**Product**
A robotic lawn mower for home gardens that are too steep, rough or narrow for ordinary robots.

**Who needs it**
- Homeowners with sloping lawns who don't want to bury a boundary wire.
- We are a garden brand and have it made under contract. It must look finished from every side and be easy to service at a dealer.

**Targets**
- Volume: 40,000 a year.
- Size: at most 950 mm long, 700 mm wide (also while it steers) and 400 mm high.
- Mass: at most 32 kg.
- Cutting width: at least 380 mm.
- Cutting height: 25 to 85 mm, set remotely.
- Speed: at least 0.7 m/s.
- Run time: 1.8 hours of upkeep mowing on a charge.
- Slopes: up to 35 degrees, and it holds there without power.
- Edges: drives up and down 50 mm.
- Turns in tight corners without tearing the turf.
- Handling: the tail is lifted by hand with 150 N.

**Environment and safety**
- Lives outdoors all season, in rain, mud and wet clippings, and is hosed down: IP66.
- IEC 60335-2-107. The blades stop when it is lifted or when someone presses stop.
- Sees obstacles, and stops when it touches one.

**Must fit**
- Our existing charging dock: two sprung 5 mm pins, 90 mm apart and 160 mm above the ground, up to 9 A. The dock guides the machine to within 8 mm sideways and 2 mm in height.

**Maker**
A contract manufacturer of garden and household machines with its own assembly lines. It has in-house or regional suppliers for machining, extrusion, plastics, sheet metal, castings, forgings, powder metal, rubber, wire forms, thermoforming, finishing and electronics.

The designer's answer:

**What the slope and the edge ask**

I design for 29 kg, which weighs 284 N.

- A 35 degree slope pulls back with 284 × sin 35 = 163 N. Over four wheels that is 41 N each, or 4.7 N·m at a 114 mm radius. The tyres need a grip of tan 35 = 0.70. At the 0.6 that I assume for braking, the mower would slide beyond 31 degrees with its discs running. Before release the tyres need lugs that grip better, proven on wet grass and on the turf they may mark. The controller stops the discs as soon as cameras and satellite receiver see the mower move 0.2 m/s otherwise than its wheels would drive it. At 35 degrees a slide gains 9.81 × (sin 35 - 0.6 × cos 35) = 0.8 m/s², so it reaches that speed in 0.25 s and 25 mm.
- At a 50 mm edge a 100 mm radius wheel touches 60 degrees from the vertical. With both axles driving and equally loaded, it climbs at a grip of tan 30 = 0.58.
- The tail is lifted by 150 N at the handle.

**Four driven wheels, two of them steered**

| Choice | Option | At the brief's limits | Result |
|---|---|---|---|
| Drive | Rear wheels only | 9.3 N·m each; grip of 1.2 needed even with 60% of the load on them | loses |
| | Four wheels | 4.7 N·m each, grip 0.70 | chosen |
| Turning | Four fixed wheels | drags all four tyres sideways at about 45 degrees | tears turf |
| | Front wheels steered 90 degrees each way | toed in by 70 degrees, it spins about the middle of the rear axle | chosen |
| Cutter | One 380 mm disc | 396 mm lengthwise with its skirt; about 310 mm lies between battery bay and front well | loses |
| | Two staggered discs | 426 mm swath | chosen |
| Frame | Rigid axles | one raised wheel unloads others | loses |
| | Rocking axles | each tyre moves 24 mm up or down | chosen |

The wheelbase is 550 mm. The rear tyres are 228 mm across and the front ones 200 mm, which leaves room to steer. The battery sits low, just ahead of the rear axle.

**Wheel drives that notice being lifted**

Each wheel has a 58 mm, 80 W brushless gearmotor at 45:1, rated at 8 N·m and 18 N·m at peak. A direct hub motor would have to make the whole 4.7 N·m itself at under 80 rpm. A 0.3 N·m brake on the rotor gives about 13 N·m at the wheel, so the wheels stay locked on the slope without power; whether the tyres then hold depends on the better lugs.

The motor sits in a die-cast carrier with a 6002 bearing and a shaft seal. The carrier is hinged on a saddle. On the ground it bears on the saddle; lifted, it falls 2.5 degrees, or 4.5 mm at the tyre, and a proximity switch loses the motor. Two dropped wheels stop the discs. Across a 35 degree slope the side force pulls a lower rear wheel's carrier open with 0.70 × 149 = 104 N·mm for each newton of load, against 99.5 N·mm that close it at the tread's middle. Whether this stops the discs wrongly must be worked out before release, and the hinge moved if it does.

**Steering beside the tyre**

The kingpin stands 72 mm inboard of the tread's middle. Turning a braked wheel takes about 71 N × 0.8 × 0.072 m = 4.1 N·m, and the drive gives 6 N·m through a 33:17 gear pair. The hollow kingpin runs in two 6004 bearings, and the leads of motor and switch pass its 13 mm bore. With the mower's whole weight on one wheel its stress is 284 × 72 / 645 mm³ = 32 MPa.

**Axles that follow the ground**

Both beams rock 5 degrees each way on a 12 mm pin, between two springs of 23 N/mm set 54 mm from the middle. At full roll the springs shift 22 N from one wheel to the other, so a 71 N wheel still carries 49 N.

**A deck that hangs and floats**

The discs turn at 2,800 rpm, so the blade tips run at 31 m/s. The six blades on each disc swing freely and can fold back from a stone. Motors and guide posts are screwed to one 4 mm aluminium plate, so the plastic pan doesn't set their alignment.

Two 12 mm posts run in ball bushings. A lead screw sets only the lowest position, and the deck can ride up from there to its upper stop. The screw is rated at 150 N, and the deck weighs an estimated 38 N. The cut runs from 20 to 95 mm.

**Keeping water out**

Battery, main board and driver boards sit in a moulded tub. Its lid closes on 2.5 mm foam, which the screws squeeze to 1.6 mm, where spigots stop them. Everything that hangs below plugs into 14 sealed sockets in the tub's walls. Leads to lid, head and nose pass grommets. The units in the head and under the stop button are sealed themselves, and water drains past them.

**Materials and processes at 40,000 a year**

| Pieces | Material | Process | What it asks of the shape |
|---|---|---|---|
| Tub, deck, skid, rear box, hatch | PP-GF30 | injection moulding | mostly 3 mm walls, draft, rounded inside corners |
| Lid, covers, head, bumper | ASA | injection moulding | mostly 2.5 to 3 mm walls and hidden screws |
| Nose panel, stop button, light lenses | PC | injection moulding | openings along the pull |
| Handle, rims, cutting discs | PA6-GF30 | injection moulding | ribs or hollow sections instead of thick walls |
| Beams, yokes, carriers, saddles, heat sink | aluminium A380 | die casting | bearing seats and pivots machined afterwards |
| Kingpins | steel C45 | forged, turned | flange upset on the bar |
| Gears, wheel hubs | sintered steel | sintering | straight bores with a flat |
| Disc hubs | sintered stainless steel | sintering | threads cut afterwards |
| Deck plate | aluminium 5052-H32 | stamping | flat, all holes in one stroke |
| Guide posts | 100Cr6 | turned, hardened, ground, chromed | plain cylinder |
| Blades | stainless steel 420 | stamped, hardened, ground | flat |
| Tyres | natural rubber | rubber moulding | tapered lugs |
| Seals | foam | die cutting | flat outlines |

Bought in are the motors, the 21.6 V 13 Ah pack, cameras, vision computer, display, bearings, bushings, sockets and standard screws.

**Building and opening it**

1. Sockets, bushings, lift and boards go into the open tub.
2. The finished upper body is plugged in, lowered on its seal and screwed from below.
3. Nose panel, rear axle, front axle, skid with bumper, and deck follow. Each hanging unit is plugged in from outside.
4. Wheels, discs and blades go on. The battery comes last, from below, on its own hatch.

Four screws release the battery with its hatch, and four more part the two. Openings in skid and deck let a screwdriver reach lid screws above them.

**A bumper shorter than the braking distance**

The bar moves 8 mm against 30 to 74 N. From 0.8 m/s, at a grip of 0.6, the mower needs 0.8² / (2 × 5.9) = 54 mm to stop. The cameras must therefore slow it to about 0.2 m/s before it touches anything, and further downhill: on the level 0.2² / (2 × 5.9) = 3.4 mm leaves 4.6 mm, or 23 ms, for switch and brakes to act, which is to be tested. For what the cameras miss, the bar needs a soft front before release, its depth to be worked out for a knock at 0.8 m/s; the brief leaves 100 mm of length for it, but the dock must still reach the contacts, and the bar must clear the foot of a slope. When the front wheels touch the slope, the bar's edge is already 161 mm past a sharp foot, and 161 × tan 27 = 82 mm is all the height it has: beyond 27 degrees the bar strikes first. Its lower edge and the soft front have to be shaped together. A longer stroke would bring the bar's back into the steered tyres. The model doesn't yet have this soft front, a lower edge that clears a steeper foot or the lugs that grip better.

**Check against the brief**

| Target | Verdict |
|---|---|
| 950 × 700 × 400 mm | met: about 850 × 610 × 351 without the soft front; about 690 wide at the worst steering angle |
| 32 kg | not shown: the estimate of 29 kg leaves 3 kg, or 10%, for its error and the soft front, whose mass is to be worked out; to be weighed |
| Cut 380 mm wide | met: 426 |
| Height 25 to 85 mm | met: 20 to 95, set by a motor on orders over Wi-Fi or 4G |
| 0.7 m/s | met: 0.80, set by the front wheels |
| 1.8 h | to be tested: 281 Wh / 150 W = 1.87 h at an estimated average draw, a margin of 4%; tall grass shortens it |
| 35 degrees | torque and brake met; grip missed at 0.6, and to be tested on wet grass with better lugs; a sharp foot missed beyond 27 degrees; the discs' stop in a slide to be tested, and wrong stops across the slope to be worked out |
| 50 mm edge | lowest fixed points clear it by about 16 mm with the deck raised; climbing to be tested |
| Turning without damage | to be tested |
| 150 N at the handle | met at the screws: 232 N on each rear one, 1.9 MPa over a 9.5 mm bite, where ASA yields in shear at about 23; handle and lid to be tested |
| IP66, IEC 60335-2-107 | to be tested, with the discs' braking time after a lift or a press on stop, and a season of sun, mud and wet clippings |
| Obstacle sensing | to be tested; missed for a knock at 0.8 m/s: 54 mm to stop, 8 mm of stroke |
| Dock | met sideways and in height: 26 mm free between a contact's screw heads for 5 + 2 × 8 = 21, contact 10 mm high for 5 + 2 × 2 = 9; heating at 9 A to be tested; the pins' reach past the soft front to be checked |
| 40,000 a year | the processes suit it; cycle times and number of tools to be worked out with the maker |

**What I accept**

- The deck's ramps lift it over only 9 mm above its hem. Before a 50 mm edge the mower must raise the deck, which takes up to 15 s.
- The swaths overlap by 2 mm. A left turn of 1 m radius leaves a strip of about 5 mm for the next pass.
- The wheels reach further out than the blades, so 92 mm stays uncut along a wall.

design.py (build123d, millimetres) builds the pieces and their assembly, and ends with product, the parts list, where each made piece names the folder of its shop programs. Its other words: bodies: what moves as one, the first standing still; joins: how the copies of a body hold; joints: a tree, each at 0 in the pose drawn; stops: copies that meet at the end of a range; couples: gears, screws, belts and cables; rolls: how it runs on the floor; springs: their two ends; cables: drawn only; order: each copy with the way it comes from, and how far; show: about six seconds of the product at work; along: threaded on before the wire is fixed; bends: pressed aside as the other moves; yearly: how many are made in a year; spec: the ratings, loads, sizes and flows of such a product; drives: what moves each axis. Part 1 of 4:

FILE: design.py
"""Four-wheel-drive robotic lawn mower: x forward, y left, z up, origin under the rear axle."""
import math
from functools import cache

from build123d import *


# ---- Walls, draft and screws
SKIN, WALL, CAST, BOARD = 2.5, 3.0, 3.5, 1.6  # covers, structural mouldings, die castings, circuit boards
DRAFT = 1.5
COVE, ROOT = 1.5, 0.8  # the radius of inside corners between walls, and at the roots of ribs and bosses
PILOT = {2.9: 2.3, 3.5: 2.8, 4.2: 3.3, 4.8: 3.8}  # holes for thread-forming screws
CLEAR = {2.9: 3.4, 3.5: 4.0, 4.2: 4.8, 4.8: 5.4, 3: 3.4, 4: 4.5, 5: 5.5, 6: 6.6}
INSERT = {4: (5.6, 8), 6: (8, 12.7)}  # hole and length of the heat-set inserts
GROMMET_HOLE, TWIN, THIRD_WAY, LEAD_HOLE, DRIVER_WAY = 14, 3, 4.2, 12, 10
FOAM, SPIGOT, SPIGOT_D, SEAL_WASHER = 2.5, 1.6, 6.6, 1.2  # the screws draw the foam seals down to the spigots

# ---- Wheels; their sizes along the axle count from the outer face
WHEELBASE, HALF_WIDTH = 550, 305
REAR = dict(radius=114, width=69, cover=56, crown=40, screws=48, trim=63, notch=74, notch_width=38)
FRONT = dict(radius=100, width=60, cover=52, crown=35, screws=41, trim=56, notch=64, notch_width=32)
LUG_ROWS, LUG_HEIGHT, TYRE_DEPTH, SPOKES = 36, 11, 25, 5
WEB_Z, WEB, TYRE_LIP = -17, 3.5, 3
HUB_PCD, HUB_BOSS, HUB_FLANGE, HUB_END = 40, 22, 6.5, -13
AXLE_D, AXLE_FLAT = 15, 6  # output shaft, and its flat from the axis
COVER_SEAT, COVER_FOOT = -7, -9

# ---- Wheel motor, and its carrier, which hangs on a saddle so that the wheel drops when the mower is lifted
MOTOR_D, MOTOR_LENGTH, MOTOR_PCD = 58, 113, 48
MOTOR_FACE, CARRIER_PLATE, CARRIER_NOSE = 246, 5, 21
PAD_HEIGHT, PAD_HALF, SADDLE, TONGUE_HALF = 40, 25.2, 7, 16
KINGPIN_Y, WHEEL_SEAT, KINGPIN_SEAT = 203, 31.98, 41.98
PAD_SCREWS = [(sx * 17, sy * 8) for sx in (1, -1) for sy in (1, -1)]  # about the kingpin
HINGE_Y, HINGE_RISE, HINGE_PIN, HINGE_BUSH, WHEEL_DROP = 171, 35, (6, 60), 8, 2.5  # the wheel drops 2.5 degrees, or 4.5 mm
ARM_FOOT, GUSSET_FOOT, GUSSET_LENGTH, MOTOR_ROOM = 20, -12, 45, 0.6  # the carrier's arms and their gussets, up from the axle
DROP_SWITCH = (-9.3, 32)  # its screw, from the kingpin

# ---- Rocking axles and steering
PIVOT_Z, ROLL, PIVOT_D, BUSH_D, BUSH_LENGTH = 165, 5, 12, 14, 20
BEAM_HALF, BEAM_END, BEAM_FLOOR, BEAM_RIM, BEAM_CREST = 35, 238, 149, 164, 180
REAR_FLOOR, BEAM_BAYS = REAR["radius"] + PAD_HEIGHT, (54, 122, 182)
YOKE_Z, YOKE_HALF, CHEEK_IN, CHEEK_OUT = 196, (50, 74), 36.4, 43
YOKE_SCREWS = [(sx * 43, sy * 55) for sx in (1, -1) for sy in (1, -1)]
SPRING_Y, SPRING_SEAT, STOP_Y = 54, 159, 70
TOWER_TOP, BEARING_SEAT, FLANGE = 185, 152, 5
TOWER_SCREWS = [(sx * 19, sy * 19) for sx in (1, -1) for sy in (1, -1)]
DOWELS, DOWEL_D, DOWEL_DEPTH, SERVO_SPIGOT = TOWER_SCREWS[::3], 6, 3, 16  # these set the gears' centre distance within 0.06
MODULE, GEAR_TEETH, PINION_TEETH, GEAR_Z, GEAR_FACE = 1.5, 33, 17, 190, 9
GEAR_RISE = 1  # the gear's teeth start higher than the pinion's, clear of the heads of the gear plate's screws
PINION_Y = KINGPIN_Y - MODULE * (GEAR_TEETH + PINION_TEETH) / 2
GEAR_PLATE, KINGPIN_D, KINGPIN_FLAT, KINGPIN_BORE, KINGPIN_TOP = 2.5, 19.98, 8.5, 13, 203  # 20 g6: it slips into its bearings
END_FLOAT = 0.5  # under the kingpin's circlip
SERVO_SCREWS = [(sx * 14, y) for sx in (1, -1) for y in (-26, -8)]  # about the pinion
POD_START, POD_CABLE = 102, (0, 117)
POD_PLAN = [(-BEAM_HALF, POD_START, 6), (BEAM_HALF, POD_START, 6), (BEAM_HALF, BEAM_END), (-BEAM_HALF, BEAM_END)]
POD_SCREWS, POD_LUG = [(19, 112), (-19, 112)], (234, 237.3)  # the lug's inner and outer face, behind the wheel
POD_END = Plane((0, POD_LUG[1], BEAM_RIM), x_dir=(1, 0, 0), z_dir=(0, math.cos(math.radians(1)), math.sin(math.radians(1)))).location * Pos(0, -10, 0)
LOCK = 90

# ---- Chassis
FLANGE_Z, RIM_Z = 200, 203
LID_Z = RIM_Z + SPIGOT
RIM = [(-63, 122), (73, 122), (73, 214), (335, 214), (392, 152), (425, 114), (583, 108), (604, 90), (690, 86)]
EARS = [(86, 201), (330, 201), (382, 143), (418, 101), (440, 60)]
EAR_Z, KEEL_Z, BAY_Z, WELL_Z, NOSE_Z = 165, 127, 75, 90, 143
EAR_DRAFT, KEEL_DRAFT, KEEL_HALF, WELL_X = 3, 2, 44, (425, 497)
RAIL_Y, RAIL_Z, SPINE_Z = (77, 103.5), 189, 224  # channels beside the rear yoke, ribs over the front one
RIM_SCREWS = [(-56.5, 40, 14), (-44, 115.5, 14), (62, 115.5, 14), (79.5, 165, 30), (110, 207.5, 21), (185, 207.5, 17),
              (260, 207.5, 13), (363, 174, 13), (440, 107, 20), (500, 104.5, 20)]  # x, y, depth of the pilot
NOSE_TOWER = (640, 66)
SKID_SCREWS = [(616, 36), (616, -36), (652, 42), (652, -42)]
CONTACT_Z, CONTACT_X, CONTACT_SCREWS, TERMINAL_Y = 160, 690, (28, 61), 18
CHARGING_HOLE, CHARGING_FLANGE, CHARGING_LIP = 8, 11, 0.5  # a grommet behind each terminal
BATTERY_X, BATTERY, BATTERY_SOCKET = 85, (48, 150, 125), (8, 50)
CRADLE, CRADLE_TOP, LUG, LUG_HOLES = (BATTERY[0], 170), 20, 4, (24, 163)
BAY, HATCH_HOLES, HATCH_Z = (66, 218), (30, 192), BAY_Z - SPIGOT
MAIN_AT, MAIN_SIZE, MAIN_HOLES = (228, 126), (176, 128), (166, 118)
DRIVER_SIZE, DRIVER_HOLES, BOARD_RISE = (92, 64), (82, 54), 10
DRIVERS, BOARD_Z = [(x, y) for x in (183, 278) for y in (-163, -96)], EAR_Z + WALL + BOARD_RISE
SOCKETS = {"Motor": (16, 9, 12), "Sensor": (10, 5, 7.5)}  # thread, the plug's nose, the plug's body
SOCKET_PINS, SOCKET_END, PLUG_END, SOCKET_TAIL = -2, 7, 25, 10
VENT = (302, 26, KEEL_Z)
REAR_DECK_Z, NOSE_DECK_Z, SEAM_X, NECK_SEAM_X = 224, 234, 72, 500
PLATEAU = ((SEAM_X, 216, 231), (272, 216, 219), (SEAM_X, 116, 246.5))
HANDLE_SCREWS = [(x, sy * 64) for x in (24, 60) for sy in (1, -1)]
WING_SCREWS = [(140, 160, 241), (215, 188, 232), (290, 170, 231)]
HEAD_SCREWS, HEAD_SEAT = [(x, sy * 50) for x in (630, 656) for sy in (1, -1)], 296
SINK_SCREWS, HEAD_CABLE = [(610, 66), (610, -66)], (645, 0)
NOSE_SCREWS, SPEAKER_X = [(689.3, 30, 235), (689.3, -30, 235)], 678

# ---- Top cover; the control panel is laid out in the sloping plane of its crown
SLOPE = 5.8
TOP = Plane((0, 0, 341.5), x_dir=(math.cos(math.radians(SLOPE)), 0, -math.sin(math.radians(SLOPE))),
            z_dir=(math.sin(math.radians(SLOPE)), 0, math.cos(math.radians(SLOPE))))
FLANK = ((78, 116, 285), (78, 82.5, 333.5), (573, 100, 251))
COVER_EDGE, COVER_SEAM = ((78, 285), (573, 251)), ((-46, 338), (78, 285))
STRIP = ((80, 117, 284.5), (586, 100.2, 249.8), (80, 138, 271))  # upper rear, upper front and lower rear corner
STRIP_WIDTH, WEAVE_PITCH, LID_DEPTH = 24, 6, 32
COVER_SCREWS = [(u, sy * 68) for u in (104, 212, 360, 450, 560) for sy in (1, -1)]
RIBS, RIB_PITCH = 12, 11.5
ISLAND_W, STOP_U, STOP_SIZE, STOP_TRAVEL, STOP_SPRING_Y = 1, 187, (40, 86), 3, 28
STOP_TOP, STOP_TIP, STOP_GUIDE_W = 11, (5, 11.5), -23
STOP_SWITCHES, SWITCH_EAR, STOP_HOLES = [(-7, 6), (7, -6)], 12.5, (44, 98)
DISPLAY_U, DISPLAY_SIZE = 256, (54, 92)
KEY_U, KEY_PITCH, KEY_SIZE, RAIN_AT = 316, 25.5, 17, (143, -36)
PANEL_W, PANEL_U, PANEL_SIZE = -11, 297, (62, 104)
PANEL_SCREWS = [(294, y) for y in (-45, -15, 15, 45)]
PANEL_ROOM = [(216, -59), (334, -59), (334, 59), (216, 59)]  # the sealed room under display and keys
STOP_CABLE, PANEL_CABLE = (125, 0, 299), (242, 42, -LID_DEPTH)
ANTENNA_U, ANTENNA_CABLE = 405, (350, 40, -LID_DEPTH)
DISPLAY_LEAD = (DISPLAY_U - 8, 0, ISLAND_W - 5.2)

# ---- Head
HEAD_Z, HEAD_BACK, LENS_Z, WINDOW_X, WINDOW = 235, 595, 294, 688, (92, 35)
HEAD_TOP = (((600, 335), (640, 335)), ((640, 335), (688, 321)))
HEAD_SIDE = ((95, 262), (73, 322))
LENSES = [(-18, 16), (7, 13), (23, 5)]  # y, diameter
SIDE_EYE, SIDE_TURN, SIDE_WINDOW = (615, 103, 317), 17, (36, 30)
CAP_SCREWS = [(620, 28), (620, -28)]
VISION_Z, VISION_HOLES = 284, (56, 44)

# ---- Rear box and bumper
BOX_BACK, BOX_HEM, BOX_FLOOR = -90, 177, 227
END_SEAT = BOX_BACK + 0.25
END_SCREWS, END_SCREW_Z = (-170, -60, 60, 170), 202
BUMPER_BACK = [(703, 150), (708, 185), (708, 225), (697, 268), (676, 304)]  # 2.5 clear of a steered tyre when the bar swings
BUMPER_SCREWS = [(706, 112, 114), (711, 196, 114), (690, 284, 107), (690, 284, 123)]  # the seats
BUMPER_RIBS = (104.5, 123.5)
GUIDE_Y, GUIDE_Z, SKID_FRONT, GUIDE_RIB, GUIDE_BOSS, BUMP, HOOD_HALF = 76, 119, 668, 630, 690, 8, 90
SKID_Z, BUMP_SENSORS = 76, [(619.5, s * (GUIDE_Y - 22)) for s in (1, -1)]
SKID_RUNNERS = (-65, -22, 22, 65)

# ---- Cutting deck
DECK_HEM, DECK_TOP, DECK_FLOOR, DECK_PLATE, DECK_REAR, DECK_FRONT = 64, 139, 97, 4, 141, 402
FIN_PITCH, FIN_REACH, FIN_HEEL, FIN_RAMP = 24, 19, 3, 30
LIFT_X, POST_SPAN, POST_D, LIFT_DOWN, LIFT_UP = 260, 150, 11.97, 53, 22.5  # 12 h6 once plated; it cuts from 20 to 95
CUTTERS = [(LIFT_X - s * 27, s * 106) for s in (1, -1)]  # the swaths overlap by 2, and the blades pass each other at 4.8
CUT_RADIUS, BLADES, BLADE_CIRCLE, BLADE, SKIRT_RADIUS = 107, 6, 83, (35, 18, 0.6), 115
DISC_Z, DISC_RADIUS, DISC_HUB_Z, DISC_PCD, CUTTER_PCD, PAN_PCD, SHOULDER = 74, 95, 84, 28, 56, 96, 1.4
POSTS = [(LIFT_X + s * POST_SPAN / 2, 0) for s in (1, -1)]
CARRIER_Z, CARRIER_THICK, CARRIER_HALF, HOME_Z = 239, 3, 34, 184
BUSHING_D, BUSHING_LENGTH, BUSHING_FLANGE, BUSHING_HOLES, ROD_SEAL = 21, 57, 6, 32, 4  # LMH12LUU, and under it a seal 12 x 21 x 4, whose outer lip is 1 over its bore
BUSHING_SEAT = CARRIER_Z - LIFT_DOWN - BUSHING_FLANGE
SEAL_Z = BUSHING_SEAT + BUSHING_FLANGE - BUSHING_LENGTH - ROD_SEAL
BUSHING_SCREWS = [(x, s * BUSHING_HOLES / 2) for x, _ in POSTS for s in (1, -1)]
LIFT_SCREWS, HOME_SENSOR = [(LIFT_X - 10, 24), (LIFT_X - 10, -24), (LIFT_X + 20, 24), (LIFT_X + 20, -24)], (LIFT_X, CARRIER_HALF + 15.5)
DRAIN = (LIFT_X, 0, DECK_FLOOR + WALL)
GUARD_AT, GUARD_PITCH, GUARD_SEAT = (255, 250), 110, 120

UP, DOWN, AHEAD, BACK, LEFT = (0, 0, 1), (0, 0, -1), (1, 0, 0), (-1, 0, 0), (0, 1, 0)
BASE = (Align.CENTER, Align.CENTER, Align.MIN)
CUT, KEEP = Mode.SUBTRACT, Mode.INTERSECT
SIDES = ((1, "left"), (-1, "right"))


# ======== Features that the pieces share
def tan(degrees):
    return math.tan(math.radians(degrees))


def ring_of(radius, count, start=0):
    return [(radius * math.cos(a), radius * math.sin(a)) for a in (math.radians(start + 360 * k / count) for k in range(count))]


def corners(width, depth, x=0, y=0):
    return [(x + sx * width / 2, y + sy * depth / 2) for sx, sy in ((-1, -1), (1, -1), (1, 1), (-1, 1))]


def span(x0, x1, y0, y1):
    return [(x0, y0), (x1, y0), (x1, y1), (x0, y1)]


def whole(half):
    """A plan outline from its left half."""
    return half + [(x, -y) for x, y in reversed(half)]


def pairs(points):
    return [(x, sy * y, *rest) for x, y, *rest in points for sy in (1, -1)]


def outline(points, grow=0, radius=0, z=0):
    """A polygon at height z, grown outward, with round corners; a point's third number is a radius of its own."""
    pts, radii = [Vector(*p[:2], z) for p in points], [(*p, radius)[2] for p in points]
    if sum(a.cross(b).Z for a, b in zip(pts, pts[1:] + pts[:1])) < 0:
        pts, radii = pts[::-1], radii[::-1]
    bends = []
    for before, here, after, own in zip(pts[-1:] + pts[:-1], pts, pts[1:] + pts[:1], radii):
        a, b = (here - before).normalized(), (after - here).normalized()
        mitre = (a + b).cross(Vector(UP)) / (1 + a.dot(b))
        corner, turn = here + mitre * grow, math.atan2(a.cross(b).Z, a.dot(b))
        r = max(own + math.copysign(1, turn) * grow, 0.5) if radius else 0
        leg = r * math.tan(abs(turn) / 2)
        bends.append((corner - a * leg, corner + (b - a).normalized() * r * (1 / math.cos(turn / 2) - 1), corner + b * leg))
    edges = []
    for bend, following in zip(bends, bends[1:] + bends[:1]):
        if radius:
            edges.append(Edge.make_three_point_arc(*bend))
        edges.append(Edge.make_line(bend[2], following[0]))
    return Wire(edges)


def slab(points, z0, z1, draft=DRAFT, radius=0, grow=0, on=Plane.XY):
    """A polygon drawn from z0 to z1, narrowing by the draft."""
    if not draft:
        return on * Solid.extrude(Face(outline(points, grow, radius, z0)), (0, 0, z1 - z0))
    far = grow - tan(draft) * abs(z1 - z0)
    return on * Solid.make_loft([outline(points, grow, radius, z0), outline(points, far, radius, z1)], ruled=True)


def pin(at, d, length, way=UP, draft=0.0):
    """A boss or hole from a point, narrowing by the draft."""
    plane = Plane(at, z_dir=way)
    return Solid.make_cone(d / 2, d / 2 - length * tan(draft), length, plane) if draft else Solid.make_cylinder(d / 2, length, plane)


def pilot(at, screw, depth, way=UP):
    """The cored hole for a thread-forming screw."""
    return pin(at, PILOT[screw] + 0.1, depth, way, 0.55)


def across(p, q):
    """The facet that the side view shows as the line p-q."""
    return (p[0], 0, p[1]), (q[0], 0, q[1]), (p[0], 1, p[1])


def along(p, q):
    """The facet that the front view shows as the line p-q."""
    return (0, *p), (0, *q), (1, *p)


def upright(p, q, z, lean):
    """The facet on the plan line p-q at height z; going up it leans to the right of that line."""
    way = (Vector(*q) - Vector(*p)).normalized()
    return (*p, z), (*q, z), (p[0] + way.Y * tan(lean) * 10, p[1] - way.X * tan(lean) * 10, z + 10)


def level(z):
    return across((0, z), (1, z))


def face_plane(facet, inside, inset=0):
    a, b, c = map(Vector, facet)
    normal = (b - a).cross(c - a).normalized()
    normal *= math.copysign(1, normal.dot(a - Vector(inside)))
    return Plane(a - normal * inset, z_dir=normal)


def carved(inside, facets, inset=0, ends=(), radius=0, both=True):
    """A block trimmed by flat facets round a point; the facets move in by inset, the open ends stay. Both sides are alike."""
    block, planes, open_ends = Solid.make_box(1100, 800, 500, Plane((-250, -400, 0))), [], []
    for facet in [*facets, *ends]:
        plane = face_plane(facet, inside, inset if facet in facets else -(inset > 0))
        twin = [Plane(plane.origin - Vector(0, 2 * plane.origin.Y, 0), z_dir=plane.z_dir - Vector(0, 2 * plane.z_dir.Y, 0))]
        for p in [plane] + twin * (both and abs(plane.z_dir.Y) > 1e-6):
            planes.append(p)
            open_ends += [p] * (facet in ends)
    for plane in planes:
        block = block.split(plane, keep=Keep.BOTTOM)
    if radius > inset + 0.5:
        edges = [e for e in block.edges() if all(abs(p.to_local_coords(e.center()).Z) > 1e-4 for p in open_ends) and 0.1 < e.center().Z < 499]
        block = block.fillet(radius - inset, edges)
    return block


def turned(profile):
    """A solid of revolution about z from its (radius, z) outline."""
    with BuildPart() as body:
        with BuildSketch(Plane.XZ):
            Polygon(*(profile if Face(Wire.make_polygon(profile)).normal_at().Z > 0 else profile[::-1]), align=None)
        revolve(axis=Axis.Z)
    return body.part


def d_shape(d, flat, z0, z1):
    """A shaft or bore with one flat toward +x."""
    with BuildPart() as body:
        with BuildSketch(Plane.XY.offset(z0)):
            Circle(d / 2)
            with Locations((flat + d / 2, 0)):
                Rectangle(d, d, mode=CUT)
        extrude(amount=z1 - z0)
    return body.part


def other_hand(piece):
    with BuildPart() as twin:
        add(mirror(piece, Plane.XZ, mode=Mode.PRIVATE))
    return twin.part


def creases(part, sense, turn=35):
    """The edges at which a part's faces turn outward (sense 1) or inward (-1) by more than an angle."""
    sides = {}
    for face in part.faces():
        for edge in face.edges():
            sides.setdefault(edge, []).append((face, edge))
    found = []
    for (face, edge), (other, _) in (pair for pair in sides.values() if len(pair) == 2):
        a, b = (f.normal_at(edge.position_at(0.5)) for f in (face, other))
        if a.get_angle(b) > turn and sense * a.cross(b).dot(edge.tangent_at(0.5)) > 0:
            found.append(edge)
    return found


def inside_corners(part, where=lambda at: True, longer=0):
    """The inside corners of a part that are longer than a size, and whose middles lie in a region."""
    return [edge for edge in creases(part, -1) if edge.length > longer and where(edge.center())]


def rounded(room, where):
    """A hollow with its edges rounded, which leaves round inside corners in the part that it is cut from."""
    edges = [edge for edge in creases(room, 1, 17) if where(edge.center())]
    return room.solid().fillet(COVE, edges) if edges else room


def cable_hole(at, way=UP, d=GROMMET_HOLE):
    return pin(Vector(at) - Vector(way) * 2, d, WALL + 4, way)


# ======== Chassis
NOSE_WALL = across((686, FLANGE_Z), (668, NOSE_Z))


def charging_way(side):
    """Where a charging lead passes the nose wall, in line with its terminal: on the wall's inner face, z pointing inward."""
    face = face_plane(NOSE_WALL, (640, 0, 180), WALL)
    return Plane(face.intersect(Axis((0, side * TERMINAL_Y, CONTACT_Z + 3), AHEAD)), x_dir=face.z_dir.cross(Vector(LEFT)), z_dir=-face.z_dir)


def ports():
    """The sockets in the tub's walls, by what plugs into them: their kind, and a plane on the wall with z pointing out."""
    def on_wall(x, y, z, out, draft):
        return Plane(Vector(x, y, z) - Vector(out) * tan(draft) * (FLANGE_Z - z), x_dir=Vector(UP).cross(Vector(out)), z_dir=Vector(out) - Vector(UP) * tan(draft))

    found = {}
    for (side, hand), (cutter_x, _) in zip(SIDES, CUTTERS):
        rear = lambda y: on_wall(EARS[0][0], side * y, 184, BACK, EAR_DRAFT)
        front = lambda y, z: on_wall(WELL_X[1], side * y, z, AHEAD, DRAFT)
        found |= {hand + " rear wheel": ("Motor", rear(146)), hand + " rear drop": ("Sensor", rear(179)),
                  hand + " front wheel": ("Motor", front(12, 118)), hand + " steering": ("Motor", front(36, 118)),
                  hand + " bump": ("Sensor", front(68, 108)), hand + " front drop": ("Sensor", front(68, 126)),
                  hand + " cutter": ("Motor", on_wall(cutter_x - side * 25, side * KEEL_HALF, 146, (0, side, 0), KEEL_DRAFT))}
    return found


PORTS = ports()


def tub_wells(inset):
    over = 4 if inset else 0
    well = lambda plan, floor, draft, radius: slab(plan, FLANGE_Z + over, floor + inset, draft, radius, over * tan(draft) - inset)
    nose = [across((603, FLANGE_Z), (605, NOSE_Z)), NOSE_WALL,
            upright((603, 85), (686, 82), FLANGE_Z, -4), level(NOSE_Z)]
    return [well(whole(EARS), EAR_Z, EAR_DRAFT, 12),
            well(corners(*BAY, BATTERY_X), BAY_Z, 1, 8),
            well(span(BATTERY_X, WELL_X[0] + 20, -KEEL_HALF, KEEL_HALF), KEEL_Z, KEEL_DRAFT, 8),
            well(span(*WELL_X, -97, 97), WELL_Z, DRAFT, 8),
            # Two channels lead the rear axle's load and torque into the battery bay
            *(well(span(x, BATTERY_X, s * RAIL_Y[0], s * RAIL_Y[1]), z, DRAFT, 6) for x, z in ((-YOKE_HALF[0], RAIL_Z), (BEAM_HALF + 5, EAR_Z)) for s in (1, -1)),
            carved((640, 0, 180), nose, inset, [level(FLANGE_Z + over)], 6)]


def spine_ribs():
    """Two ribs through the front yoke's bosses tie the nose to the body; they run down the walls of both wells."""
    (x0, x1), deck = (WELL_X[1] - 18, 628), FLANGE_Z + 1.5
    profile = slab([(x0, WELL_Z + 1.5), (WELL_X[1] - 4.4, WELL_Z + 1.5), (WELL_X[1] - 1.5, deck), (604.5, deck), (606.4, NOSE_Z + 1.5), (x1, NOSE_Z + 1.5),
                    (x1 - 3, FLANGE_Z), (606, SPINE_Z), (WELL_X[1] + 2, SPINE_Z), (x0 + 3, FLANGE_Z)], -100, 100, 0, on=Plane.XZ)
    return [slab(span(a, b, y - half, y + half), SPINE_Z + 1, foot, -0.55) & profile for _, y in YOKE_SCREWS[:2]
            for a, b, half, foot in ((x0 - 5, x1 + 5, 0.75, WELL_Z), (WELL_X[1] + 1, 602, 1.2, FLANGE_Z))]


def board_posts():
    return corners(*MAIN_HOLES, *MAIN_AT) + [p for at in DRIVERS for p in corners(*DRIVER_HOLES, *at)]


def tub_screws():
    """Blind bosses inside the tub: x, y, foot, top, screw size, and the side that the screw comes from."""
    keel = KEEL_Z + WALL
    return ([(x0 + x, y, FLANGE_Z, FLANGE_Z + 17.5, 4.8, DOWN) for x0 in (0, WHEELBASE) for x, y in YOKE_SCREWS]
            + [(x, y, NOSE_Z, NOSE_Z + 18, 4.2, DOWN) for x, y in SKID_SCREWS]
            + [(x, y, EAR_Z + WALL, BOARD_Z, 2.9, UP) for x, y in board_posts()]
            + [(x, y, keel, keel + 12, 3.5, UP) for x, y in LIFT_SCREWS]
            + [(x, y, keel, BUSHING_SEAT, 3.5, UP) for x, y in BUSHING_SCREWS]
            + [(x, y, BAY_Z, BAY_Z + 16, 4.2, DOWN) for x, y in corners(*HATCH_HOLES, BATTERY_X)]
            + [(*HOME_SENSOR, EAR_Z + WALL, HOME_Z, 2.9, UP)])


def hatch_opening(x=0):
    return corners(CRADLE[0] + 6.4, CRADLE[1] + 6.4, x)


def tub_blank():
    """The tub as the two mould halves form it."""
    with BuildPart() as tub:
        flanged = [(well + slab(whole(RIM), RIM_Z, FLANGE_Z, 2, 6)).solid() for well in tub_wells(0)]
        add([well.fillet(COVE, inside_corners(well)) for well in flanged])
        fillet([edge for edge in inside_corners(tub.part) if edge.bounding_box().max.Z < EAR_Z + WALL], COVE)
        add([rounded(well, lambda at: at.Z < FLANGE_Z) for well in tub_wells(WALL)], mode=CUT)
        # Bosses, the guide towers with their ribs, and the spigots that the lid stands on
        add([pin((x, y, foot + (1 if side == DOWN else -1)), 2.2 * d + 0.6, top - foot - (1 if side == DOWN else -1), UP, 0.75)
             for x, y, foot, top, d, side in tub_screws()])
        add([pin((x, y, KEEL_Z + 1), BUSHING_D + 7.5, BUSHING_SEAT - KEEL_Z - 1, UP, 0.75) for x, y in POSTS])
        add([pin((x, y, KEEL_Z + 1), BUSHING_D + 7.5, KEEL_Z + 1 - SEAL_Z, DOWN, 3) for x, y in POSTS])
        add([slab(corners(3, 81.6, x, y), KEEL_Z + 1, EAR_Z + 2, 0.6) for x, y in POSTS] + spine_ribs())
        fillet(inside_corners(tub.part, lambda at: abs(abs(at.Y) - YOKE_SCREWS[0][1]) < WALL, 50), ROOT)
        fillet(inside_corners(tub.part, lambda at: any(abs(at.X - x) < 16 for x, _ in POSTS) and abs(at.Y) < KEEL_HALF and at.Z > KEEL_Z + 1, 12), ROOT)
        add([pin((x, y, NOSE_Z + 1), 19, RIM_Z - NOSE_Z - 1, UP, 1) for x, y in pairs([NOSE_TOWER])])
        add([pin((x, y, RIM_Z), SPIGOT_D, SPIGOT) for x, y, *_ in pairs([*RIM_SCREWS, NOSE_TOWER])])
        add([pilot((x, y, foot), d, top - foot - 2.5) if side == DOWN else pilot((x, y, top), d, min(top - foot, 14), DOWN)
             for x, y, foot, top, d, side in tub_screws()], mode=CUT)
        add([pin((x, y, NOSE_Z), 13, FLANGE_Z - NOSE_Z, UP, 1) for x, y in pairs([NOSE_TOWER])], mode=CUT)
        add([pin((x, y, FLANGE_Z), CLEAR[4.2], WALL + SPIGOT) for x, y, *_ in pairs([*RIM_SCREWS, NOSE_TOWER])], mode=CUT)
        add([pin((x, y, BUSHING_SEAT), BUSHING_D - 0.2, BUSHING_SEAT - SEAL_Z, DOWN, 0.55) for x, y in POSTS], mode=CUT)
        add([slab(corners(6, BUSHING_D + 1.6, *p), BUSHING_SEAT, KEEL_Z + 8, 0.55, 1) for p in POSTS], mode=CUT)  # thins the wall at the screws
        add([pin((x, y, BUSHING_SEAT), BUSHING_D + 2.4, 1.9, DOWN) for x, y in POSTS], mode=CUT)  # for an O-ring 21 x 1.5
        add([pin((x, y, KEEL_Z), 4.8, BUSHING_SEAT - KEEL_Z - 16.5, UP, 0.6) for x, y in BUSHING_SCREWS], mode=CUT)
        add(slab(hatch_opening(BATTERY_X), BAY_Z, BAY_Z + WALL + COVE, -0.6, 7), mode=CUT)
    return tub.part


def tub_moulding():
    with BuildPart() as tub:
        add(tub_blank())
        # Bosses for the nose panel, formed by a slide
        ends = [(CONTACT_X - SKIN, sy * y, CONTACT_Z) for y in CONTACT_SCREWS for sy in (1, -1)]
        add([pin(p, 7.5, 17, BACK, -1) - tub_wells(WALL / 2)[-1] for p in ends])
        add([pilot(p, 3.5, 13, BACK) for p in ends], mode=CUT)
    return tub.part


def make_tub():
    with BuildPart() as tub:
        add(tub_moulding())
        add([cable_hole(VENT), *(cable_hole(way.origin, -way.z_dir, CHARGING_HOLE) for way in map(charging_way, (1, -1)))], mode=CUT)
        add([pin((x, y, SEAL_Z), BUSHING_D, BUSHING_LENGTH) for x, y in POSTS], mode=CUT)
        add([wall * pin((0, 0, 1), SOCKETS[kind][0] + 0.5, WALL + 2, DOWN) for kind, wall in PORTS.values()], mode=CUT)
    return tub.part


def make_gasket():
    with BuildPart() as gasket:
        with BuildSketch():
            add(Face(outline(whole(RIM), -0.5, 6)))
            add(Face(outline(whole(RIM), -13, 6)), mode=CUT)
            with Locations(*pairs([(NOSE_TOWER[0], NOSE_TOWER[1] + 4)])):
                RectangleRounded(16, 24, 7)
            with Locations(*[p[:2] for p in pairs([*RIM_SCREWS, NOSE_TOWER])]):
                Circle(SPIGOT_D / 2 - 0.1, mode=CUT)
        extrude(amount=FOAM)
    return gasket.part


HATCH, HATCH_CORNER = (BAY[0] - 4, BAY[1] - 4), 6


def make_battery_hatch():
    """A cradle that the battery is screwed into, so that it comes out and goes in with the hatch"""
    lead_in = CRADLE_TOP - 3
    with BuildPart() as hatch:
        add(slab(corners(*HATCH), 0, -WALL, 1, HATCH_CORNER))
        add(slab(hatch_opening(), 0, lead_in, 0.75, 7, -0.3))
        add(slab(hatch_opening(), lead_in, CRADLE_TOP, 18, 7, -0.3 - lead_in * tan(0.75)))
        add(slab(corners(*CRADLE), 0, CRADLE_TOP, -0.75, 4, 0.2), mode=CUT)
        add([pin((x, y, 0), 9.8, CRADLE_TOP, UP, 0.75) for x, y in corners(*LUG_HOLES)])
        fillet(inside_corners(hatch.part, lambda at: at.Z < 1), ROOT)
        add([pilot((x, y, CRADLE_TOP), 4.2, CRADLE_TOP - 1, DOWN) for x, y in corners(*LUG_HOLES)], mode=CUT)
        add([pin((x, y, 0), SPIGOT_D, SPIGOT) for x, y in corners(*HATCH_HOLES)])
        add([pin((x, y, -WALL), CLEAR[4.2], WALL + SPIGOT) for x, y in corners(*HATCH_HOLES)], mode=CUT)
    return hatch.part


def make_hatch_seal():
    with BuildPart() as seal:
        with BuildSketch():
            RectangleRounded(*HATCH, HATCH_CORNER)
            add(Face(outline(hatch_opening(), ROOT - 0.3, 7)), mode=CUT)
            with Locations(*corners(*HATCH_HOLES)):
                Circle(SPIGOT_D / 2 - 0.1, mode=CUT)
        extrude(amount=FOAM)
    return seal.part


def lid_body(inset):
    foot, back = [level(LID_Z - 5)], across((75, REAR_DECK_Z), (78, 300))
    crown = tuple(tuple(TOP.from_local_coords(p)) for p in ((0, 0, -LID_DEPTH), (1, 0, -LID_DEPTH), (0, 1, -LID_DEPTH)))
    spine = [crown, back, across((HEAD_BACK - 1, NOSE_DECK_Z), (HEAD_BACK - 2, 255)), upright((79, 131), (425, 119), 230, DRAFT)]
    blocks = [carved((200, 0, 210), [PLATEAU, back], inset, foot),
              *(carved((200, 0, 230), spine, inset, foot) & carved((200, 0, 230), [side], inset + depth) for side, depth in ((STRIP, SKIN), (FLANK, 4))),
              slab(span(-80, 100, -135, 135), LID_Z - 5, REAR_DECK_Z - inset, 2, 0, -inset),
              slab(span(560, 710, -135, 135), LID_Z - 5, NOSE_DECK_Z - inset, 2, 0, -inset)]
    plan = slab(whole(RIM), LID_Z, 320, DRAFT, 6, -inset)
    with BuildPart() as body:
        if inset:
            add([rounded(block & plan, lambda at: at.Z > LID_Z + 1) for block in blocks])
        else:
            add(blocks)
            add(plan, mode=KEEP)
            fillet(inside_corners(body.part, longer=100), COVE)
    return body.part


def lid_blank():
    towers = pairs(WING_SCREWS) + [(x, y, HEAD_SEAT) for x, y in HEAD_SCREWS]
    hanging = [(x, y, REAR_DECK_Z) for x, y in HANDLE_SCREWS] + [(x, y, NOSE_DECK_Z) for x, y in SINK_SCREWS]
    rim_screws = pairs([*RIM_SCREWS, (*NOSE_TOWER, 26)])
    with BuildPart() as room:
        add(lid_body(WALL))
        add([pin((x, y, z - WALL), 11, z - WALL - LID_Z - 9, DOWN, -1) for x, y, z in towers])
        add(pin((*STOP_CABLE[:2], STOP_CABLE[2] - WALL), 21, 12, DOWN, -2))
        add([pin((x, y, LID_Z), 9, 90, UP, -0.5) for x, y, _ in rim_screws], mode=CUT)
        add([pin((x, y, z - 17), 9, 17, UP, -1) for x, y, z in hanging], mode=CUT)
        # Ribs lead the handle's pull into the walls
        ribs = [span(-62, 77, y - 1.4, y + 1.4) for _, y in HANDLE_SCREWS[:2]]
        ribs += [span(x - 1.4, x + 1.4, *sorted((y, math.copysign(121, y)))) for x, y in HANDLE_SCREWS[:2]]
        add([slab(rib, REAR_DECK_Z - 2, REAR_DECK_Z - 16.5, 0.75) for rib in ribs], mode=CUT)
    with BuildPart() as lid:
        add(lid_body(0))
        add([pin((x, y, z), 17, z - LID_Z - 10, DOWN, -1) for x, y, z in towers])
        add(pin(STOP_CABLE, 27, 6, DOWN, -2))
        # Ribs back the stop button's bracket and the board under the keys; two lugs take the nose panel's screws
        for u, thick, ribs in ((STOP_U, SKIN, [(44, 2.8, y) for y in (16, -16)]), (KEY_U, BOARD, [(2.8, 100, 0)])):
            top = TOP.from_local_coords((u, 0, PANEL_W - thick - 0.2))
            add([slab(corners(long, wide, top.X, y), top.Z - 25, top.Z + 4, 0.6).split(Plane(top, z_dir=TOP.z_dir), keep=Keep.BOTTOM) for long, wide, y in ribs])
        add([slab(span(x - 11, x - 0.1, y - 3.1, y + 3.1), NOSE_DECK_Z - 1, z + 4, 0.75) for x, y, z in NOSE_SCREWS])
        add(room.part, mode=CUT)
        fillet(inside_corners(lid.part, longer=25), ROOT)
        add([pilot((x, y, LID_Z), 4.2, depth) for x, y, depth in rim_screws], mode=CUT)
        add([pin((x, y, LID_Z + depth + 2.5), 4.4, 40, UP, -0.6) for x, y, depth in pairs(RIM_SCREWS[-2:])], mode=CUT)  # cored from under the strips
        add([pilot(p, 4.2, 14.5, DOWN) for p in hanging], mode=CUT)
        add([pin(p, CLEAR[4.2], WALL, DOWN) for p in towers], mode=CUT)
        add([pin(TOP.from_local_coords((u, y, -LID_DEPTH - WALL / 2)) - Vector(0, 0, 4), 5.2, 8) for u, y in COVER_SCREWS], mode=CUT)
        add(cable_hole((*STOP_CABLE[:2], STOP_CABLE[2] - WALL)), mode=CUT)
        add(cable_hole((*HEAD_CABLE, NOSE_DECK_Z - WALL)), mode=CUT)
        add([slab(corners(1.2, 3, NECK_SEAM_X, s * 112.1), LID_Z - 0.1, 262, -DRAFT) for s in (1, -1)], mode=CUT)  # the seam in the neck
    return lid.part


def make_lid():
    with BuildPart() as lid:
        add(lid_blank())
        add([cable_hole(TOP.from_local_coords(p), -TOP.z_dir) for p in (ANTENNA_CABLE, PANEL_CABLE)], mode=CUT)
        add([pin(p, PILOT[2.9], 12, BACK) for p in NOSE_SCREWS], mode=CUT)
    return lid.part


# ======== Covers
def cover_body(inset):
    """The top cover's outside, in the plane of its crown."""
    crown = tuple(tuple(TOP.from_local_coords(p)) for p in ((0, 0, 0), (1, 0, 0), (0, 1, 0)))
    hull = carved((200, 0, 290), [crown, FLANK, across((-38, 346), (-46, 338))], inset,
                  [level(230), across((700, 0), (700, 1))], 5)
    moat = Solid.make_loft([outline(span(120, 338, -63, 63), inset, 12, -4 - inset),
                            outline(span(86, 352, -72, 72), inset, 14, 1 - inset)], ruled=True)
    with BuildPart() as body:
        add(TOP.to_local_coords(hull))
        add(moat, mode=CUT)
        add(slab(span(122, 336, -61, 61), -7 - inset, ISLAND_W - inset, 20, 14, 1 - inset))
    return body.part


def keys():
    return [(KEY_U, (k - 1.5) * KEY_PITCH) for k in range(4)]


def panel_bosses():
    return PANEL_SCREWS + corners(*STOP_HOLES, STOP_U)


def top_cover_blank():
    edge = carved((200, 0, 320), [across(*COVER_EDGE), across(*COVER_SEAM), across((HEAD_BACK - 0.5, 280), (HEAD_BACK - 3, 250))])
    vent = [(368, 87), (375, 87), (392, 103), (385, 103)]
    with BuildPart() as room:
        add(cover_body(SKIN))
        add([pin((u, y, -LID_DEPTH), 8.5, LID_DEPTH, UP, -0.5) for u, y in COVER_SCREWS], mode=CUT)
        add([pin((u, y, PANEL_W), 6.2, 12, UP, -1) for u, y in panel_bosses()], mode=CUT)
        # A wall down to the lid's gasket keeps the rain from display, keys and their board
        add(slab(PANEL_ROOM, 0, SPIGOT - LID_DEPTH, 0.6, 12) - slab(PANEL_ROOM, 0, SPIGOT - LID_DEPTH, -0.6, 12, -WALL), mode=CUT)
        add(slab(corners(*DISPLAY_SIZE, DISPLAY_U), ISLAND_W, DISPLAY_LEAD[2] - SKIN, 20, 5, 3), mode=CUT)
    with BuildPart() as cover:
        add(cover_body(0))
        add(room.part, mode=CUT)
        add(TOP.to_local_coords(edge), mode=KEEP)
        add([slab(span(452 + abs(k - 5.5), 588, -2.6, 2.6), -0.2, 3, 20).moved(Pos(0, (k - 5.5) * RIB_PITCH)) for k in range(RIBS)])
        add([slab([(u + 5, s * y) for u, y in vent], 0, -45, 2.5, 0, 0.6) for s in (1, -1)], mode=CUT)
        # Openings for the stop button, display, keys and rain sensor
        add(slab(corners(*STOP_SIZE, STOP_U), -4, 4, 0, 6, 0.3), mode=CUT)
        add(slab(corners(*DISPLAY_SIZE, DISPLAY_U), ISLAND_W - 1, 4, 0, 5, 0.2), mode=CUT)
        add(slab(corners(*DISPLAY_SIZE, DISPLAY_U), ISLAND_W, DISPLAY_LEAD[2], 2, 5, -2.8), mode=CUT)
        add([slab(corners(KEY_SIZE, KEY_SIZE, *p), -4, 4, 0, 4, 0.3) for p in keys()], mode=CUT)
        add(slab(corners(14, 22, *RAIN_AT), -4, 4, 0, 2), mode=CUT)
        fillet(inside_corners(cover.part, lambda at: -8 < at.Z < -1 and 214 < at.X < 336 and abs(at.Y) < 60), ROOT)  # in and round the sealed room
        add([pilot((u, y, -LID_DEPTH), 4.2, 28 if u < KEY_U else 29.5) for u, y in COVER_SCREWS], mode=CUT)
        add([pilot((u, y, PANEL_W), 2.9, 9.5) for u, y in panel_bosses()], mode=CUT)
    return cover.part


def make_top_cover():
    with BuildPart() as cover:
        add(top_cover_blank())
        add(pin(DISPLAY_LEAD, LEAD_HOLE, SKIN, DOWN), mode=CUT)
    return cover.part


def make_stop_button():
    under, top = ISLAND_W - SKIN, STOP_TOP
    with BuildPart() as button:
        add(slab(corners(*STOP_SIZE), under, top, 1, 6))
        fillet(button.edges().group_by(Axis.Z)[-1], 3)
        add(slab(corners(STOP_SIZE[0] + 4, STOP_SIZE[1] - 8), under, under - 2, 1, 3))  # retaining flange
        add(rounded(slab(corners(*STOP_SIZE), under - 2, top - SKIN, 1, 6, -SKIN), lambda at: at.Z > under), mode=CUT)
        add([slab(corners(2, 38, s * (STOP_SIZE[0] / 2 - 0.5)), under - 1, PANEL_W + STOP_TRAVEL, 1) for s in (1, -1)])  # feet that meet the bracket
        fillet(inside_corners(button.part, lambda at: at.Z < under - 1), ROOT)
        add([pin((0, s * STOP_SPRING_Y, top - 1), 4.8, top - STOP_GUIDE_W, DOWN, 0.5) for s in (1, -1)])
        # Each socket holds a rubber tip, which stands 0.3 over its switch and takes up the rest of the travel
        add([pin((*p, top - 1), STOP_TIP[0] + 3.4, 9, DOWN, 0.75) for p in STOP_SWITCHES])
        add([pin((*p, top - SKIN), STOP_TIP[0] - 0.5, 9, DOWN, -0.6) for p in STOP_SWITCHES], mode=CUT)
    return button.part


def switch_screws():
    return [(u - math.copysign(SWITCH_EAR, u), y) for u, y in STOP_SWITCHES]


def make_stop_bracket():
    """Carries the two stop switches, and guides the button's pins 23 below the cover; water runs off its edges"""
    guides, under = pairs([(0, STOP_SPRING_Y)]), PANEL_W - SKIN
    with BuildPart() as bracket:
        add(slab(corners(STOP_HOLES[0] + 10, STOP_HOLES[1] + 10), PANEL_W, under, 1, 4))
        add([pin((*p, under), 8.4, under - STOP_GUIDE_W, DOWN, 1) for p in guides] + [pin((*p, under), 6.4, 7, DOWN, 1) for p in switch_screws()])
        add([pin((*p, STOP_GUIDE_W), 4.65, PANEL_W - STOP_GUIDE_W, UP, -0.6) for p in guides], mode=CUT)
        add([pilot((*p, PANEL_W), 2.9, SKIN + 7, DOWN) for p in switch_screws()], mode=CUT)
        add([pin((*p, under), CLEAR[2.9], SKIN) for p in corners(*STOP_HOLES)], mode=CUT)
    return bracket.part


def make_panel_gasket():
    with BuildPart() as gasket:
        with BuildSketch():
            add(Face(outline(PANEL_ROOM, 1.5, 12)))
            add(Face(outline(PANEL_ROOM, -4.5, 12)), mode=CUT)
        extrude(amount=FOAM)
    return gasket.part


def make_keypad():
    under = ISLAND_W - SKIN
    with BuildPart() as pad:
        add(slab(corners(KEY_SIZE + 7, 4 * KEY_PITCH), under, PANEL_W, 1, 3))
        add(slab(corners(KEY_SIZE + 7, 4 * KEY_PITCH), PANEL_W, under - 1, 1, 3, -2), mode=CUT)
        add(slab(corners(KEY_SIZE + 7, 4 * KEY_PITCH), under, under + 0.5, 15, 3, -0.3)
            - slab(corners(KEY_SIZE + 7, 4 * KEY_PITCH), under, under + 0.5, -15, 3, -1.7))  # the bead that seals on the cover
        add([slab(corners(KEY_SIZE, KEY_SIZE, 0, y), under, 4, 3, 4) for _, y in keys()])
        add([pin((0, y, under - 0.5), 5, under - 0.5 - PANEL_W - 5.3, DOWN, 3) for _, y in keys()])
    return pad.part


def make_side_strip():
    length, edge = round((Vector(STRIP[1]) - Vector(STRIP[0])).length), STRIP_WIDTH / 2 - 2.5
    count = int((length - 30) / WEAVE_PITCH)
    groove = slab([(-8.4, -edge), (-5.6, -edge), (8.4, edge), (5.6, edge)], SKIN, SKIN - 0.6, 25)
    with BuildPart() as strip:
        add(slab(corners(length, STRIP_WIDTH), 0, SKIN, 20))
        add([groove.moved(Pos((k - (count - 1) / 2) * WEAVE_PITCH, 0)) for k in range(count)], mode=CUT)
    return strip.part


def wing_roof(inset):
    facets = [((59, 149, 283), (422, 129, 252), (143, 258, 242)), along((260, 228), (302, 110)), along((302, 110), (304, 80))]
    roof = carved((200, 200, 150), facets, inset, [level(60), along((100, 0), (100, 1))], both=False)
    knees = [e for e in roof.edges() if e.length > 900 and e.center().Y > 200 and e.center().Z > 100]
    bevels = [((57, 152, 277), (143, 260, 236), (84, 160, 277.2)), ((74, 153, 280.3), (74, 140, 274), (404, 130, 253.5))]
    return roof.fillet(24 - inset, knees) & carved((250, 200, 150), bevels, inset, both=False)


@cache
def make_left_wing():
    plan = [(51, 143), (427, 127), (305, 261), (340, 309), (340, 330), (200, 330), (196, 308), (143, 260)]
    with BuildPart() as room:
        add(wing_roof(SKIN))
        add(slab(plan, 70, 300, 0.6, 8, 1.5 - SKIN), mode=KEEP)
        add(wing_roof(6))
        add([pin(p, 8.5, 50, UP, -0.5) for p in WING_SCREWS], mode=CUT)
    with BuildPart() as wing:
        add(wing_roof(0))
        add(slab(plan, 70, 300, 0.6, 8, 1.5), mode=KEEP)
        add(carved((250, 0, 200), [level(80), across((183, 122), (209, 80))]), mode=KEEP)
        add(room.part, mode=CUT)
        fillet(inside_corners(wing.part), SKIN / 2)
        add([pilot(p, 4.2, depth) for p, depth in zip(WING_SCREWS, (25, 20, 19))], mode=CUT)
    return wing.part


def make_right_wing():
    return other_hand(make_left_wing())


def make_handle():
    wall = 3.5
    seam = tuple((x, z - 0.5) for x, z in COVER_SEAM)
    ridge = [across(*seam), across((-69, 347), (-101, 351)), across((-101, 351), (-104, 338)), FLANK, along((114, 240), (112, 290))]
    window = [across((-72, 347), (-71, 320)), across((-49, 340), (-50, 310)), along((72, 347), (71, 320))]
    basin = [across((-45, 340), (-44, 314)), across((-44, 314), (16, BOX_FLOOR + wall)), level(BOX_FLOOR + wall),
             upright((-45, 73), (72, 94), 335, -3)]
    hollows = lambda inset: [carved((-60, 0, 330), window, -inset, [level(290), level(380)]), carved((30, 0, 300), basin, -inset)]
    with BuildPart() as extent:  # the arms end along their crease, the feet on the rear box
        add(carved((0, 0, 340), [across((-104, 339), (35, 277))]))
        add(carved((60, 0, 280), [across((22, 284), (46, 245)), level(245)]))
        add(hollows(wall)[1])
        add(carved((0, 0, 300), [across((SEAM_X, 300), (SEAM_X - 1.5, BOX_FLOOR))]), mode=KEEP)
    with BuildPart() as room:
        add(carved((0, 0, 280), ridge, wall))
        add(hollows(wall), mode=CUT)
    with BuildPart() as handle:
        add(carved((0, 0, 280), ridge, 0, [level(200), across((120, 0), (120, 1))], 2.5))
        add(hollows(0), mode=CUT)
        add(room.part, mode=CUT)
        add(extent.part, mode=KEEP)
        fillet(inside_corners(handle.part, lambda at: not -48 < at.X < -47), COVE)  # all but the window's front edge
        add([pin((x, y, BOX_FLOOR), CLEAR[4.2], 6) for x, y in HANDLE_SCREWS], mode=CUT)
    return handle.part

def make_rear_box():
    hull = [PLATEAU, along((216, BOX_HEM), (214.5, 235)), across((BOX_BACK, BOX_HEM), (BOX_BACK + 0.8, 255))]
    recess = [level(BOX_FLOOR), along((100, BOX_FLOOR), (124, 252))]
    with BuildPart() as box:
        add(carved((0, 0, 200), hull, 0, [level(BOX_HEM), across((SEAM_X + 1.8, BOX_HEM), (SEAM_X - 2.2, 255))]))
        fillet([e for e in box.edges() if e.length > 150 and abs(e.center().Y) > 200 and e.center().Z > 220], 7)
        add(carved((0, 0, 260), recess), mode=CUT)
        add(carved((0, 0, 200), hull, WALL) - carved((0, 0, 260), recess, -WALL), mode=CUT)
        fillet(inside_corners(box.part), COVE)
        arch = [(-52, 170), (-32, 222), (38, 219), (50, LID_Z), (90, LID_Z), (90, 170)]
        add([slab(arch, s * 205, s * 225, 0, on=Plane.XZ) for s in (1, -1)], mode=CUT)
        add([slab([(y - 4.6, 170), (y - 2.3, END_SCREW_Z + 2.4), (y + 2.3, END_SCREW_Z + 2.4), (y + 4.6, 170)], BOX_BACK - 1, BOX_BACK + 6, 0, on=Plane.YZ)
             for y in END_SCREWS], mode=CUT)
        add([pin((x, y, REAR_DECK_Z), CLEAR[4.2], WALL) for x, y in HANDLE_SCREWS], mode=CUT)
    return box.part


def end_body(inset):
    # The facets meet in sharp creases
    hull = [across((-109, 0), (-109, 1)), upright((-109, 140), (-98, 216), 200, 0), across((-109, 140), (-80, 68)),
            ((-98, 216, 177), (-109, 141, 150), (-77, 164, 68)), across((-80, 68), (-40, 66)),
            upright((-98, 215.5), (-40, 217), 200, 0), ((-98, 216, 177), (-77, 164, 68), (-40, 167, 68)),
            ((BOX_BACK, 216, 241), (BOX_BACK, 116, 256.5), (-109, 116, 255)), ((-109, 140, 236), (-109, 0, 236), (-100, 0, 262))]
    notch = [across((-115, BOX_FLOOR + 5), (-85, BOX_FLOOR + 7)), ((-115, 94, 230), (-85, 92, 230), (-115, 124, 256))]
    rear = Plane.YZ
    with BuildPart() as body:
        add(carved((-60, 0, 170), hull, inset, [across((-40, 0), (-40, 1))]))
        add(carved((-100, 0, 260), notch, -inset), mode=CUT)
        add(slab([(-104, 192), (104, 192), (143, 152), (150, 60), (-150, 60), (-143, 152)], -112, -104 + inset, 20, 0, inset + 1, rear), mode=CUT)
        add(slab(span(-97, 97, 132, 184), -100 + inset, -106.5 + inset, 10, 4, -inset, rear))  # name plate
        add(slab(span(-200, 200, 216, 222), -112, -99 + inset, 2, 2.5, inset, rear)
            - carved((-60, 0, 170), hull[:2], 3 + inset), mode=CUT)
    return body.part


def make_end_panel():
    with BuildPart() as room:
        add(end_body(SKIN))
        add([pin((END_SEAT, y, END_SCREW_Z), 8.5, 22, BACK, -1) for y in END_SCREWS], mode=CUT)
    with BuildPart() as panel:
        add(end_body(0))
        add(room.part, mode=CUT)
        add(slab([(BOX_BACK + 0.9, 270), (BOX_BACK - 0.05, BOX_HEM - 0.5), (-52, BOX_HEM - 3), (-45, 60), (0, 60), (0, 270)], -250, 250, 0, on=Plane.XZ), mode=CUT)
        add(slab(span(-128, 128, 55, 100), -68, -30, -2, on=Plane.YZ), mode=CUT)
        fillet(inside_corners(panel.part, lambda at: at.Z > BOX_FLOOR, 150), ROOT)
        fillet(inside_corners(panel.part, lambda at: at.Z < 125, 5), SKIN / 2)
        fillet(inside_corners(panel.part, lambda at: at.Z > 240 or abs(at.Y) > 210, 40), SKIN / 2)
        fillet(inside_corners(panel.part, lambda at: 4 < abs(at.Z - 219) < 6 or abs(at.Z - 219) < 6 and abs(at.Y) > 200), SKIN / 2)  # behind the groove
        add([pilot((END_SEAT, y, END_SCREW_Z), 4.2, 12 if abs(y) > 140 else 16.5, BACK) for y in END_SCREWS], mode=CUT)
    return panel.part


# ======== Head
FENDER = [((584, 100, 274), (565, 208, 254), (617, 200, 251)), ((700, 86, 235), (621, 224, 233), (684, 92, 266)),
          ((557, 227, 235), (617, 224, 233), (565, 208, 254)), ((557, 227, 235), (565, 208, 254), (596, 106, 250))]
LIGHT = [(114, HEAD_Z - 5), (114.5, 246), (182, 244), (192, HEAD_Z - 5)]


def head_core(inset=0):
    hull = [along(*HEAD_SIDE), ((703, 84, 236), (686, 62, 322), (680, 94, 265)), across((704, 236), (685, 322)),
            across((HEAD_BACK, HEAD_Z), (HEAD_BACK + 4, 335)), *(across(*line) for line in HEAD_TOP)]
    return carved((640, 0, 280), hull, inset, [level(HEAD_Z)], inset and SKIN + COVE)


def fender(inset=0):
    return carved((620, 150, 240), FENDER, inset, [level(HEAD_Z), along((86, 0), (86, 1))], SKIN + COVE if inset else 3, both=False)


def make_head_shell():
    sides = lambda shape: [shape, shape.mirror(Plane.XZ)]
    with BuildPart() as room:
        add(head_core(SKIN))
        add(sides(fender(SKIN)))
        add([pin((x, y, HEAD_SEAT), 8.5, 45, UP, -0.5) for x, y in HEAD_SCREWS], mode=CUT)
    with BuildPart() as head:
        add(head_core())
        add(sides(fender()))
        add(room.part, mode=CUT)
        # Open to the front for the nose panel, to the rear for the heat sink and the top cover
        add(slab([(-86, 228), (86, 228), (60.4, 317.4), (-60.4, 317.4)], 676, 720, 0, on=Plane.YZ), mode=CUT)
        add(slab([(-83, 228), (83, 228), (80.5, 283), (66.5, 330.5), (-66.5, 330.5), (-80.5, 283)], 590, 604, 0, on=Plane.YZ), mode=CUT)
        add(sides(carved((570, 180, 230), [((557, 227, 235), (590, 126, 247), (586, 222, 235)), level(225), along((108, 225), (112, 255)),
                                           across((550, 0), (550, 1))], both=False)), mode=CUT)
        add(sides(slab(LIGHT, 625, 700, 0, on=Plane.YZ)), mode=CUT)
        add([slab(corners(16, 22, 618, s * 70), 345, 310, 1, 3) for s in (1, -1)], mode=CUT)  # ways for the side cameras' leads
        fillet(inside_corners(head.part, longer=20), SKIN / 2)
        add([pilot((x, y, HEAD_SEAT), 4.2, 36 if x < HEAD_TOP[0][1][0] else 31) for x, y in HEAD_SCREWS], mode=CUT)
        add([pin((x, y, 330), CLEAR[2.9], 6) for x, y in CAP_SCREWS], mode=CUT)
    return head.part


@cache
def make_left_light_lens():
    with BuildPart() as lens:
        add(fender())
        add(fender(SKIN), mode=CUT)
        add(slab(LIGHT, 625, 700, 0, on=Plane.YZ), mode=KEEP)
    return lens.part


def make_right_light_lens():
    return other_hand(make_left_light_lens())


def make_head_cap():
    hull = [level(347), across((632, 347), (686, 328)), across((686, 328), (690, 321)), ((589, 95, 336), (641, 114, 336), (594, 88, 347)),
            ((641, 114, 336), (684, 68, 323), (634, 101, 346)), upright((641, 113), (684, 68), 330, 3), upright((589, 95), (641, 114), 338, 3),
            across((588, 335), (590, 347))]
    notch = [across((600, 335), (603, 347)), ((600, 62, 335), (589, 93, 335), (603, 63, 347))]
    body = lambda inset: carved((630, 0, 335), hull, inset, [level(315)], 3) - carved((580, 0, 340), notch, -inset, [level(310), level(355)])
    with BuildPart() as room:
        add(body(SKIN))
        add([pin((x, y, 335), 6.4, 12, UP, -1) for x, y in CAP_SCREWS], mode=CUT)
    with BuildPart() as cap:
        add(body(0))
        add(room.part, mode=CUT)
        add(carved((630, 0, 300), [across(*line) for line in HEAD_TOP]), mode=CUT)
        add(carved((630, 0, 335), [across((689, 320), (688.95, 323))]), mode=KEEP)
        fillet(inside_corners(cap.part, longer=22), SKIN / 2)
        add([pilot((x, y, 335), 2.9, 9.5) for x, y in CAP_SCREWS], mode=CUT)
    return cap.part


def eye_plane(side=1):
    """The face of a side camera: z looks outward and a little to the rear."""
    turn = math.radians(SIDE_TURN)
    return Plane((SIDE_EYE[0], side * SIDE_EYE[1], SIDE_EYE[2]), x_dir=(-side * math.cos(turn), -math.sin(turn), 0),
                 z_dir=(-math.sin(turn), side * math.cos(turn), 0))


def side_window(top):
    """The side camera's window up to a height; its sides lean 3 degrees, so that the mould's halves can shut on them"""
    w, h = SIDE_WINDOW
    return [(s * (w / 2 + v * tan(3)), v) for s, v in ((-1, -h / 2), (1, -h / 2), (1, top), (-1, top))]


@cache
def make_left_camera_pod():
    rear, front = (tuple(eye_plane().from_local_coords((s, 0, 0)))[:2] for s in (24, -24))
    hull = [upright(rear, front, SIDE_EYE[2], -1), upright(front, (677, 71), SIDE_EYE[2], -1), upright((602, 64), rear, SIDE_EYE[2], -1),
            ((*rear, 296), (*front, 296), (625, 88, 278)), ((*front, 296), (677, 74, 288), (640, 90, 280))]
    with BuildPart() as pod:
        add(carved((625, 85, 320), hull, 0, [across(*line) for line in HEAD_TOP], both=False))
        add(carved((625, 85, 320), hull, SKIN, both=False), mode=CUT)
        add(carved((625, 120, 320), [along(*HEAD_SIDE)], both=False), mode=KEEP)
        add(slab(side_window(SIDE_WINDOW[1]), -4, 2, 0, on=eye_plane()), mode=CUT)
    return pod.part


def make_right_camera_pod():
    return other_hand(make_left_camera_pod())


def make_camera_bezel():
    with BuildPart() as bezel:
        add(slab(side_window(SIDE_WINDOW[1] / 2 + 2.5), -3, 0, 0, 1))
        add(slab(corners(20, 15), 0, -2, 25, 3), mode=CUT)
        add(pin((0, 0, -3), 10.2, 3), mode=CUT)
    return bezel.part


def heat_sink_casting():
    face = HEAD_BACK + 3
    fin = lambda y, top: slab(span(y - 2, y + 2, 285, top), face + 0.5, face - 13, 3, on=Plane.YZ)
    # Seen from the side, a fin has a chamfered top and a foot; a short one stands at each end of the row
    blade = slab([(face + 1, 284), (face - 12, 284), (face - 12, 288), (face - 8, 293), (face - 8, 319), (face + 1, 327)], -80, 80, 0, on=Plane.XZ)
    stub = slab([(face + 1, 284), (face - 5, 284), (face - 5, 297), (face + 1, 303)], -80, 80, 0, on=Plane.XZ)
    with BuildPart() as sink:
        add(slab([(-80, NOSE_DECK_Z), (80, NOSE_DECK_Z), (80, 283), (66, 330), (-66, 330), (-80, 283)], face + 3, face, 0, on=Plane.YZ))
        add([fin((k - 5.5) * RIB_PITCH, 327) & blade for k in range(RIBS)] + [fin(y, 303) & stub for y in (71.5, -71.5)])
        add(slab([(face + 2, NOSE_DECK_Z), (face + 19, NOSE_DECK_Z + 0.3), (face + 19, NOSE_DECK_Z + 3), (face + 2, NOSE_DECK_Z + 3.5)], -74, 74, 0, on=Plane.XZ))
        add([pin((face + 2, y, z), 6.6, 9, AHEAD, 2) for y, z in corners(*VISION_HOLES, 0, VISION_Z)])
        add(slab(corners(30, 24, 0, VISION_Z), face + 2, face + 5, 5, 2, on=Plane.YZ))  # bears on the processor
        add([pin((face + 11, y, z), 2.7, 8.5, BACK, 1.5) for y, z in corners(*VISION_HOLES, 0, VISION_Z)], mode=CUT)
    return sink.part


def make_heat_sink():
    with BuildPart() as sink:
        add(heat_sink_casting())
        add([pin((x, y, NOSE_DECK_Z), CLEAR[4.2], 5) for x, y in SINK_SCREWS], mode=CUT)
    return sink.part
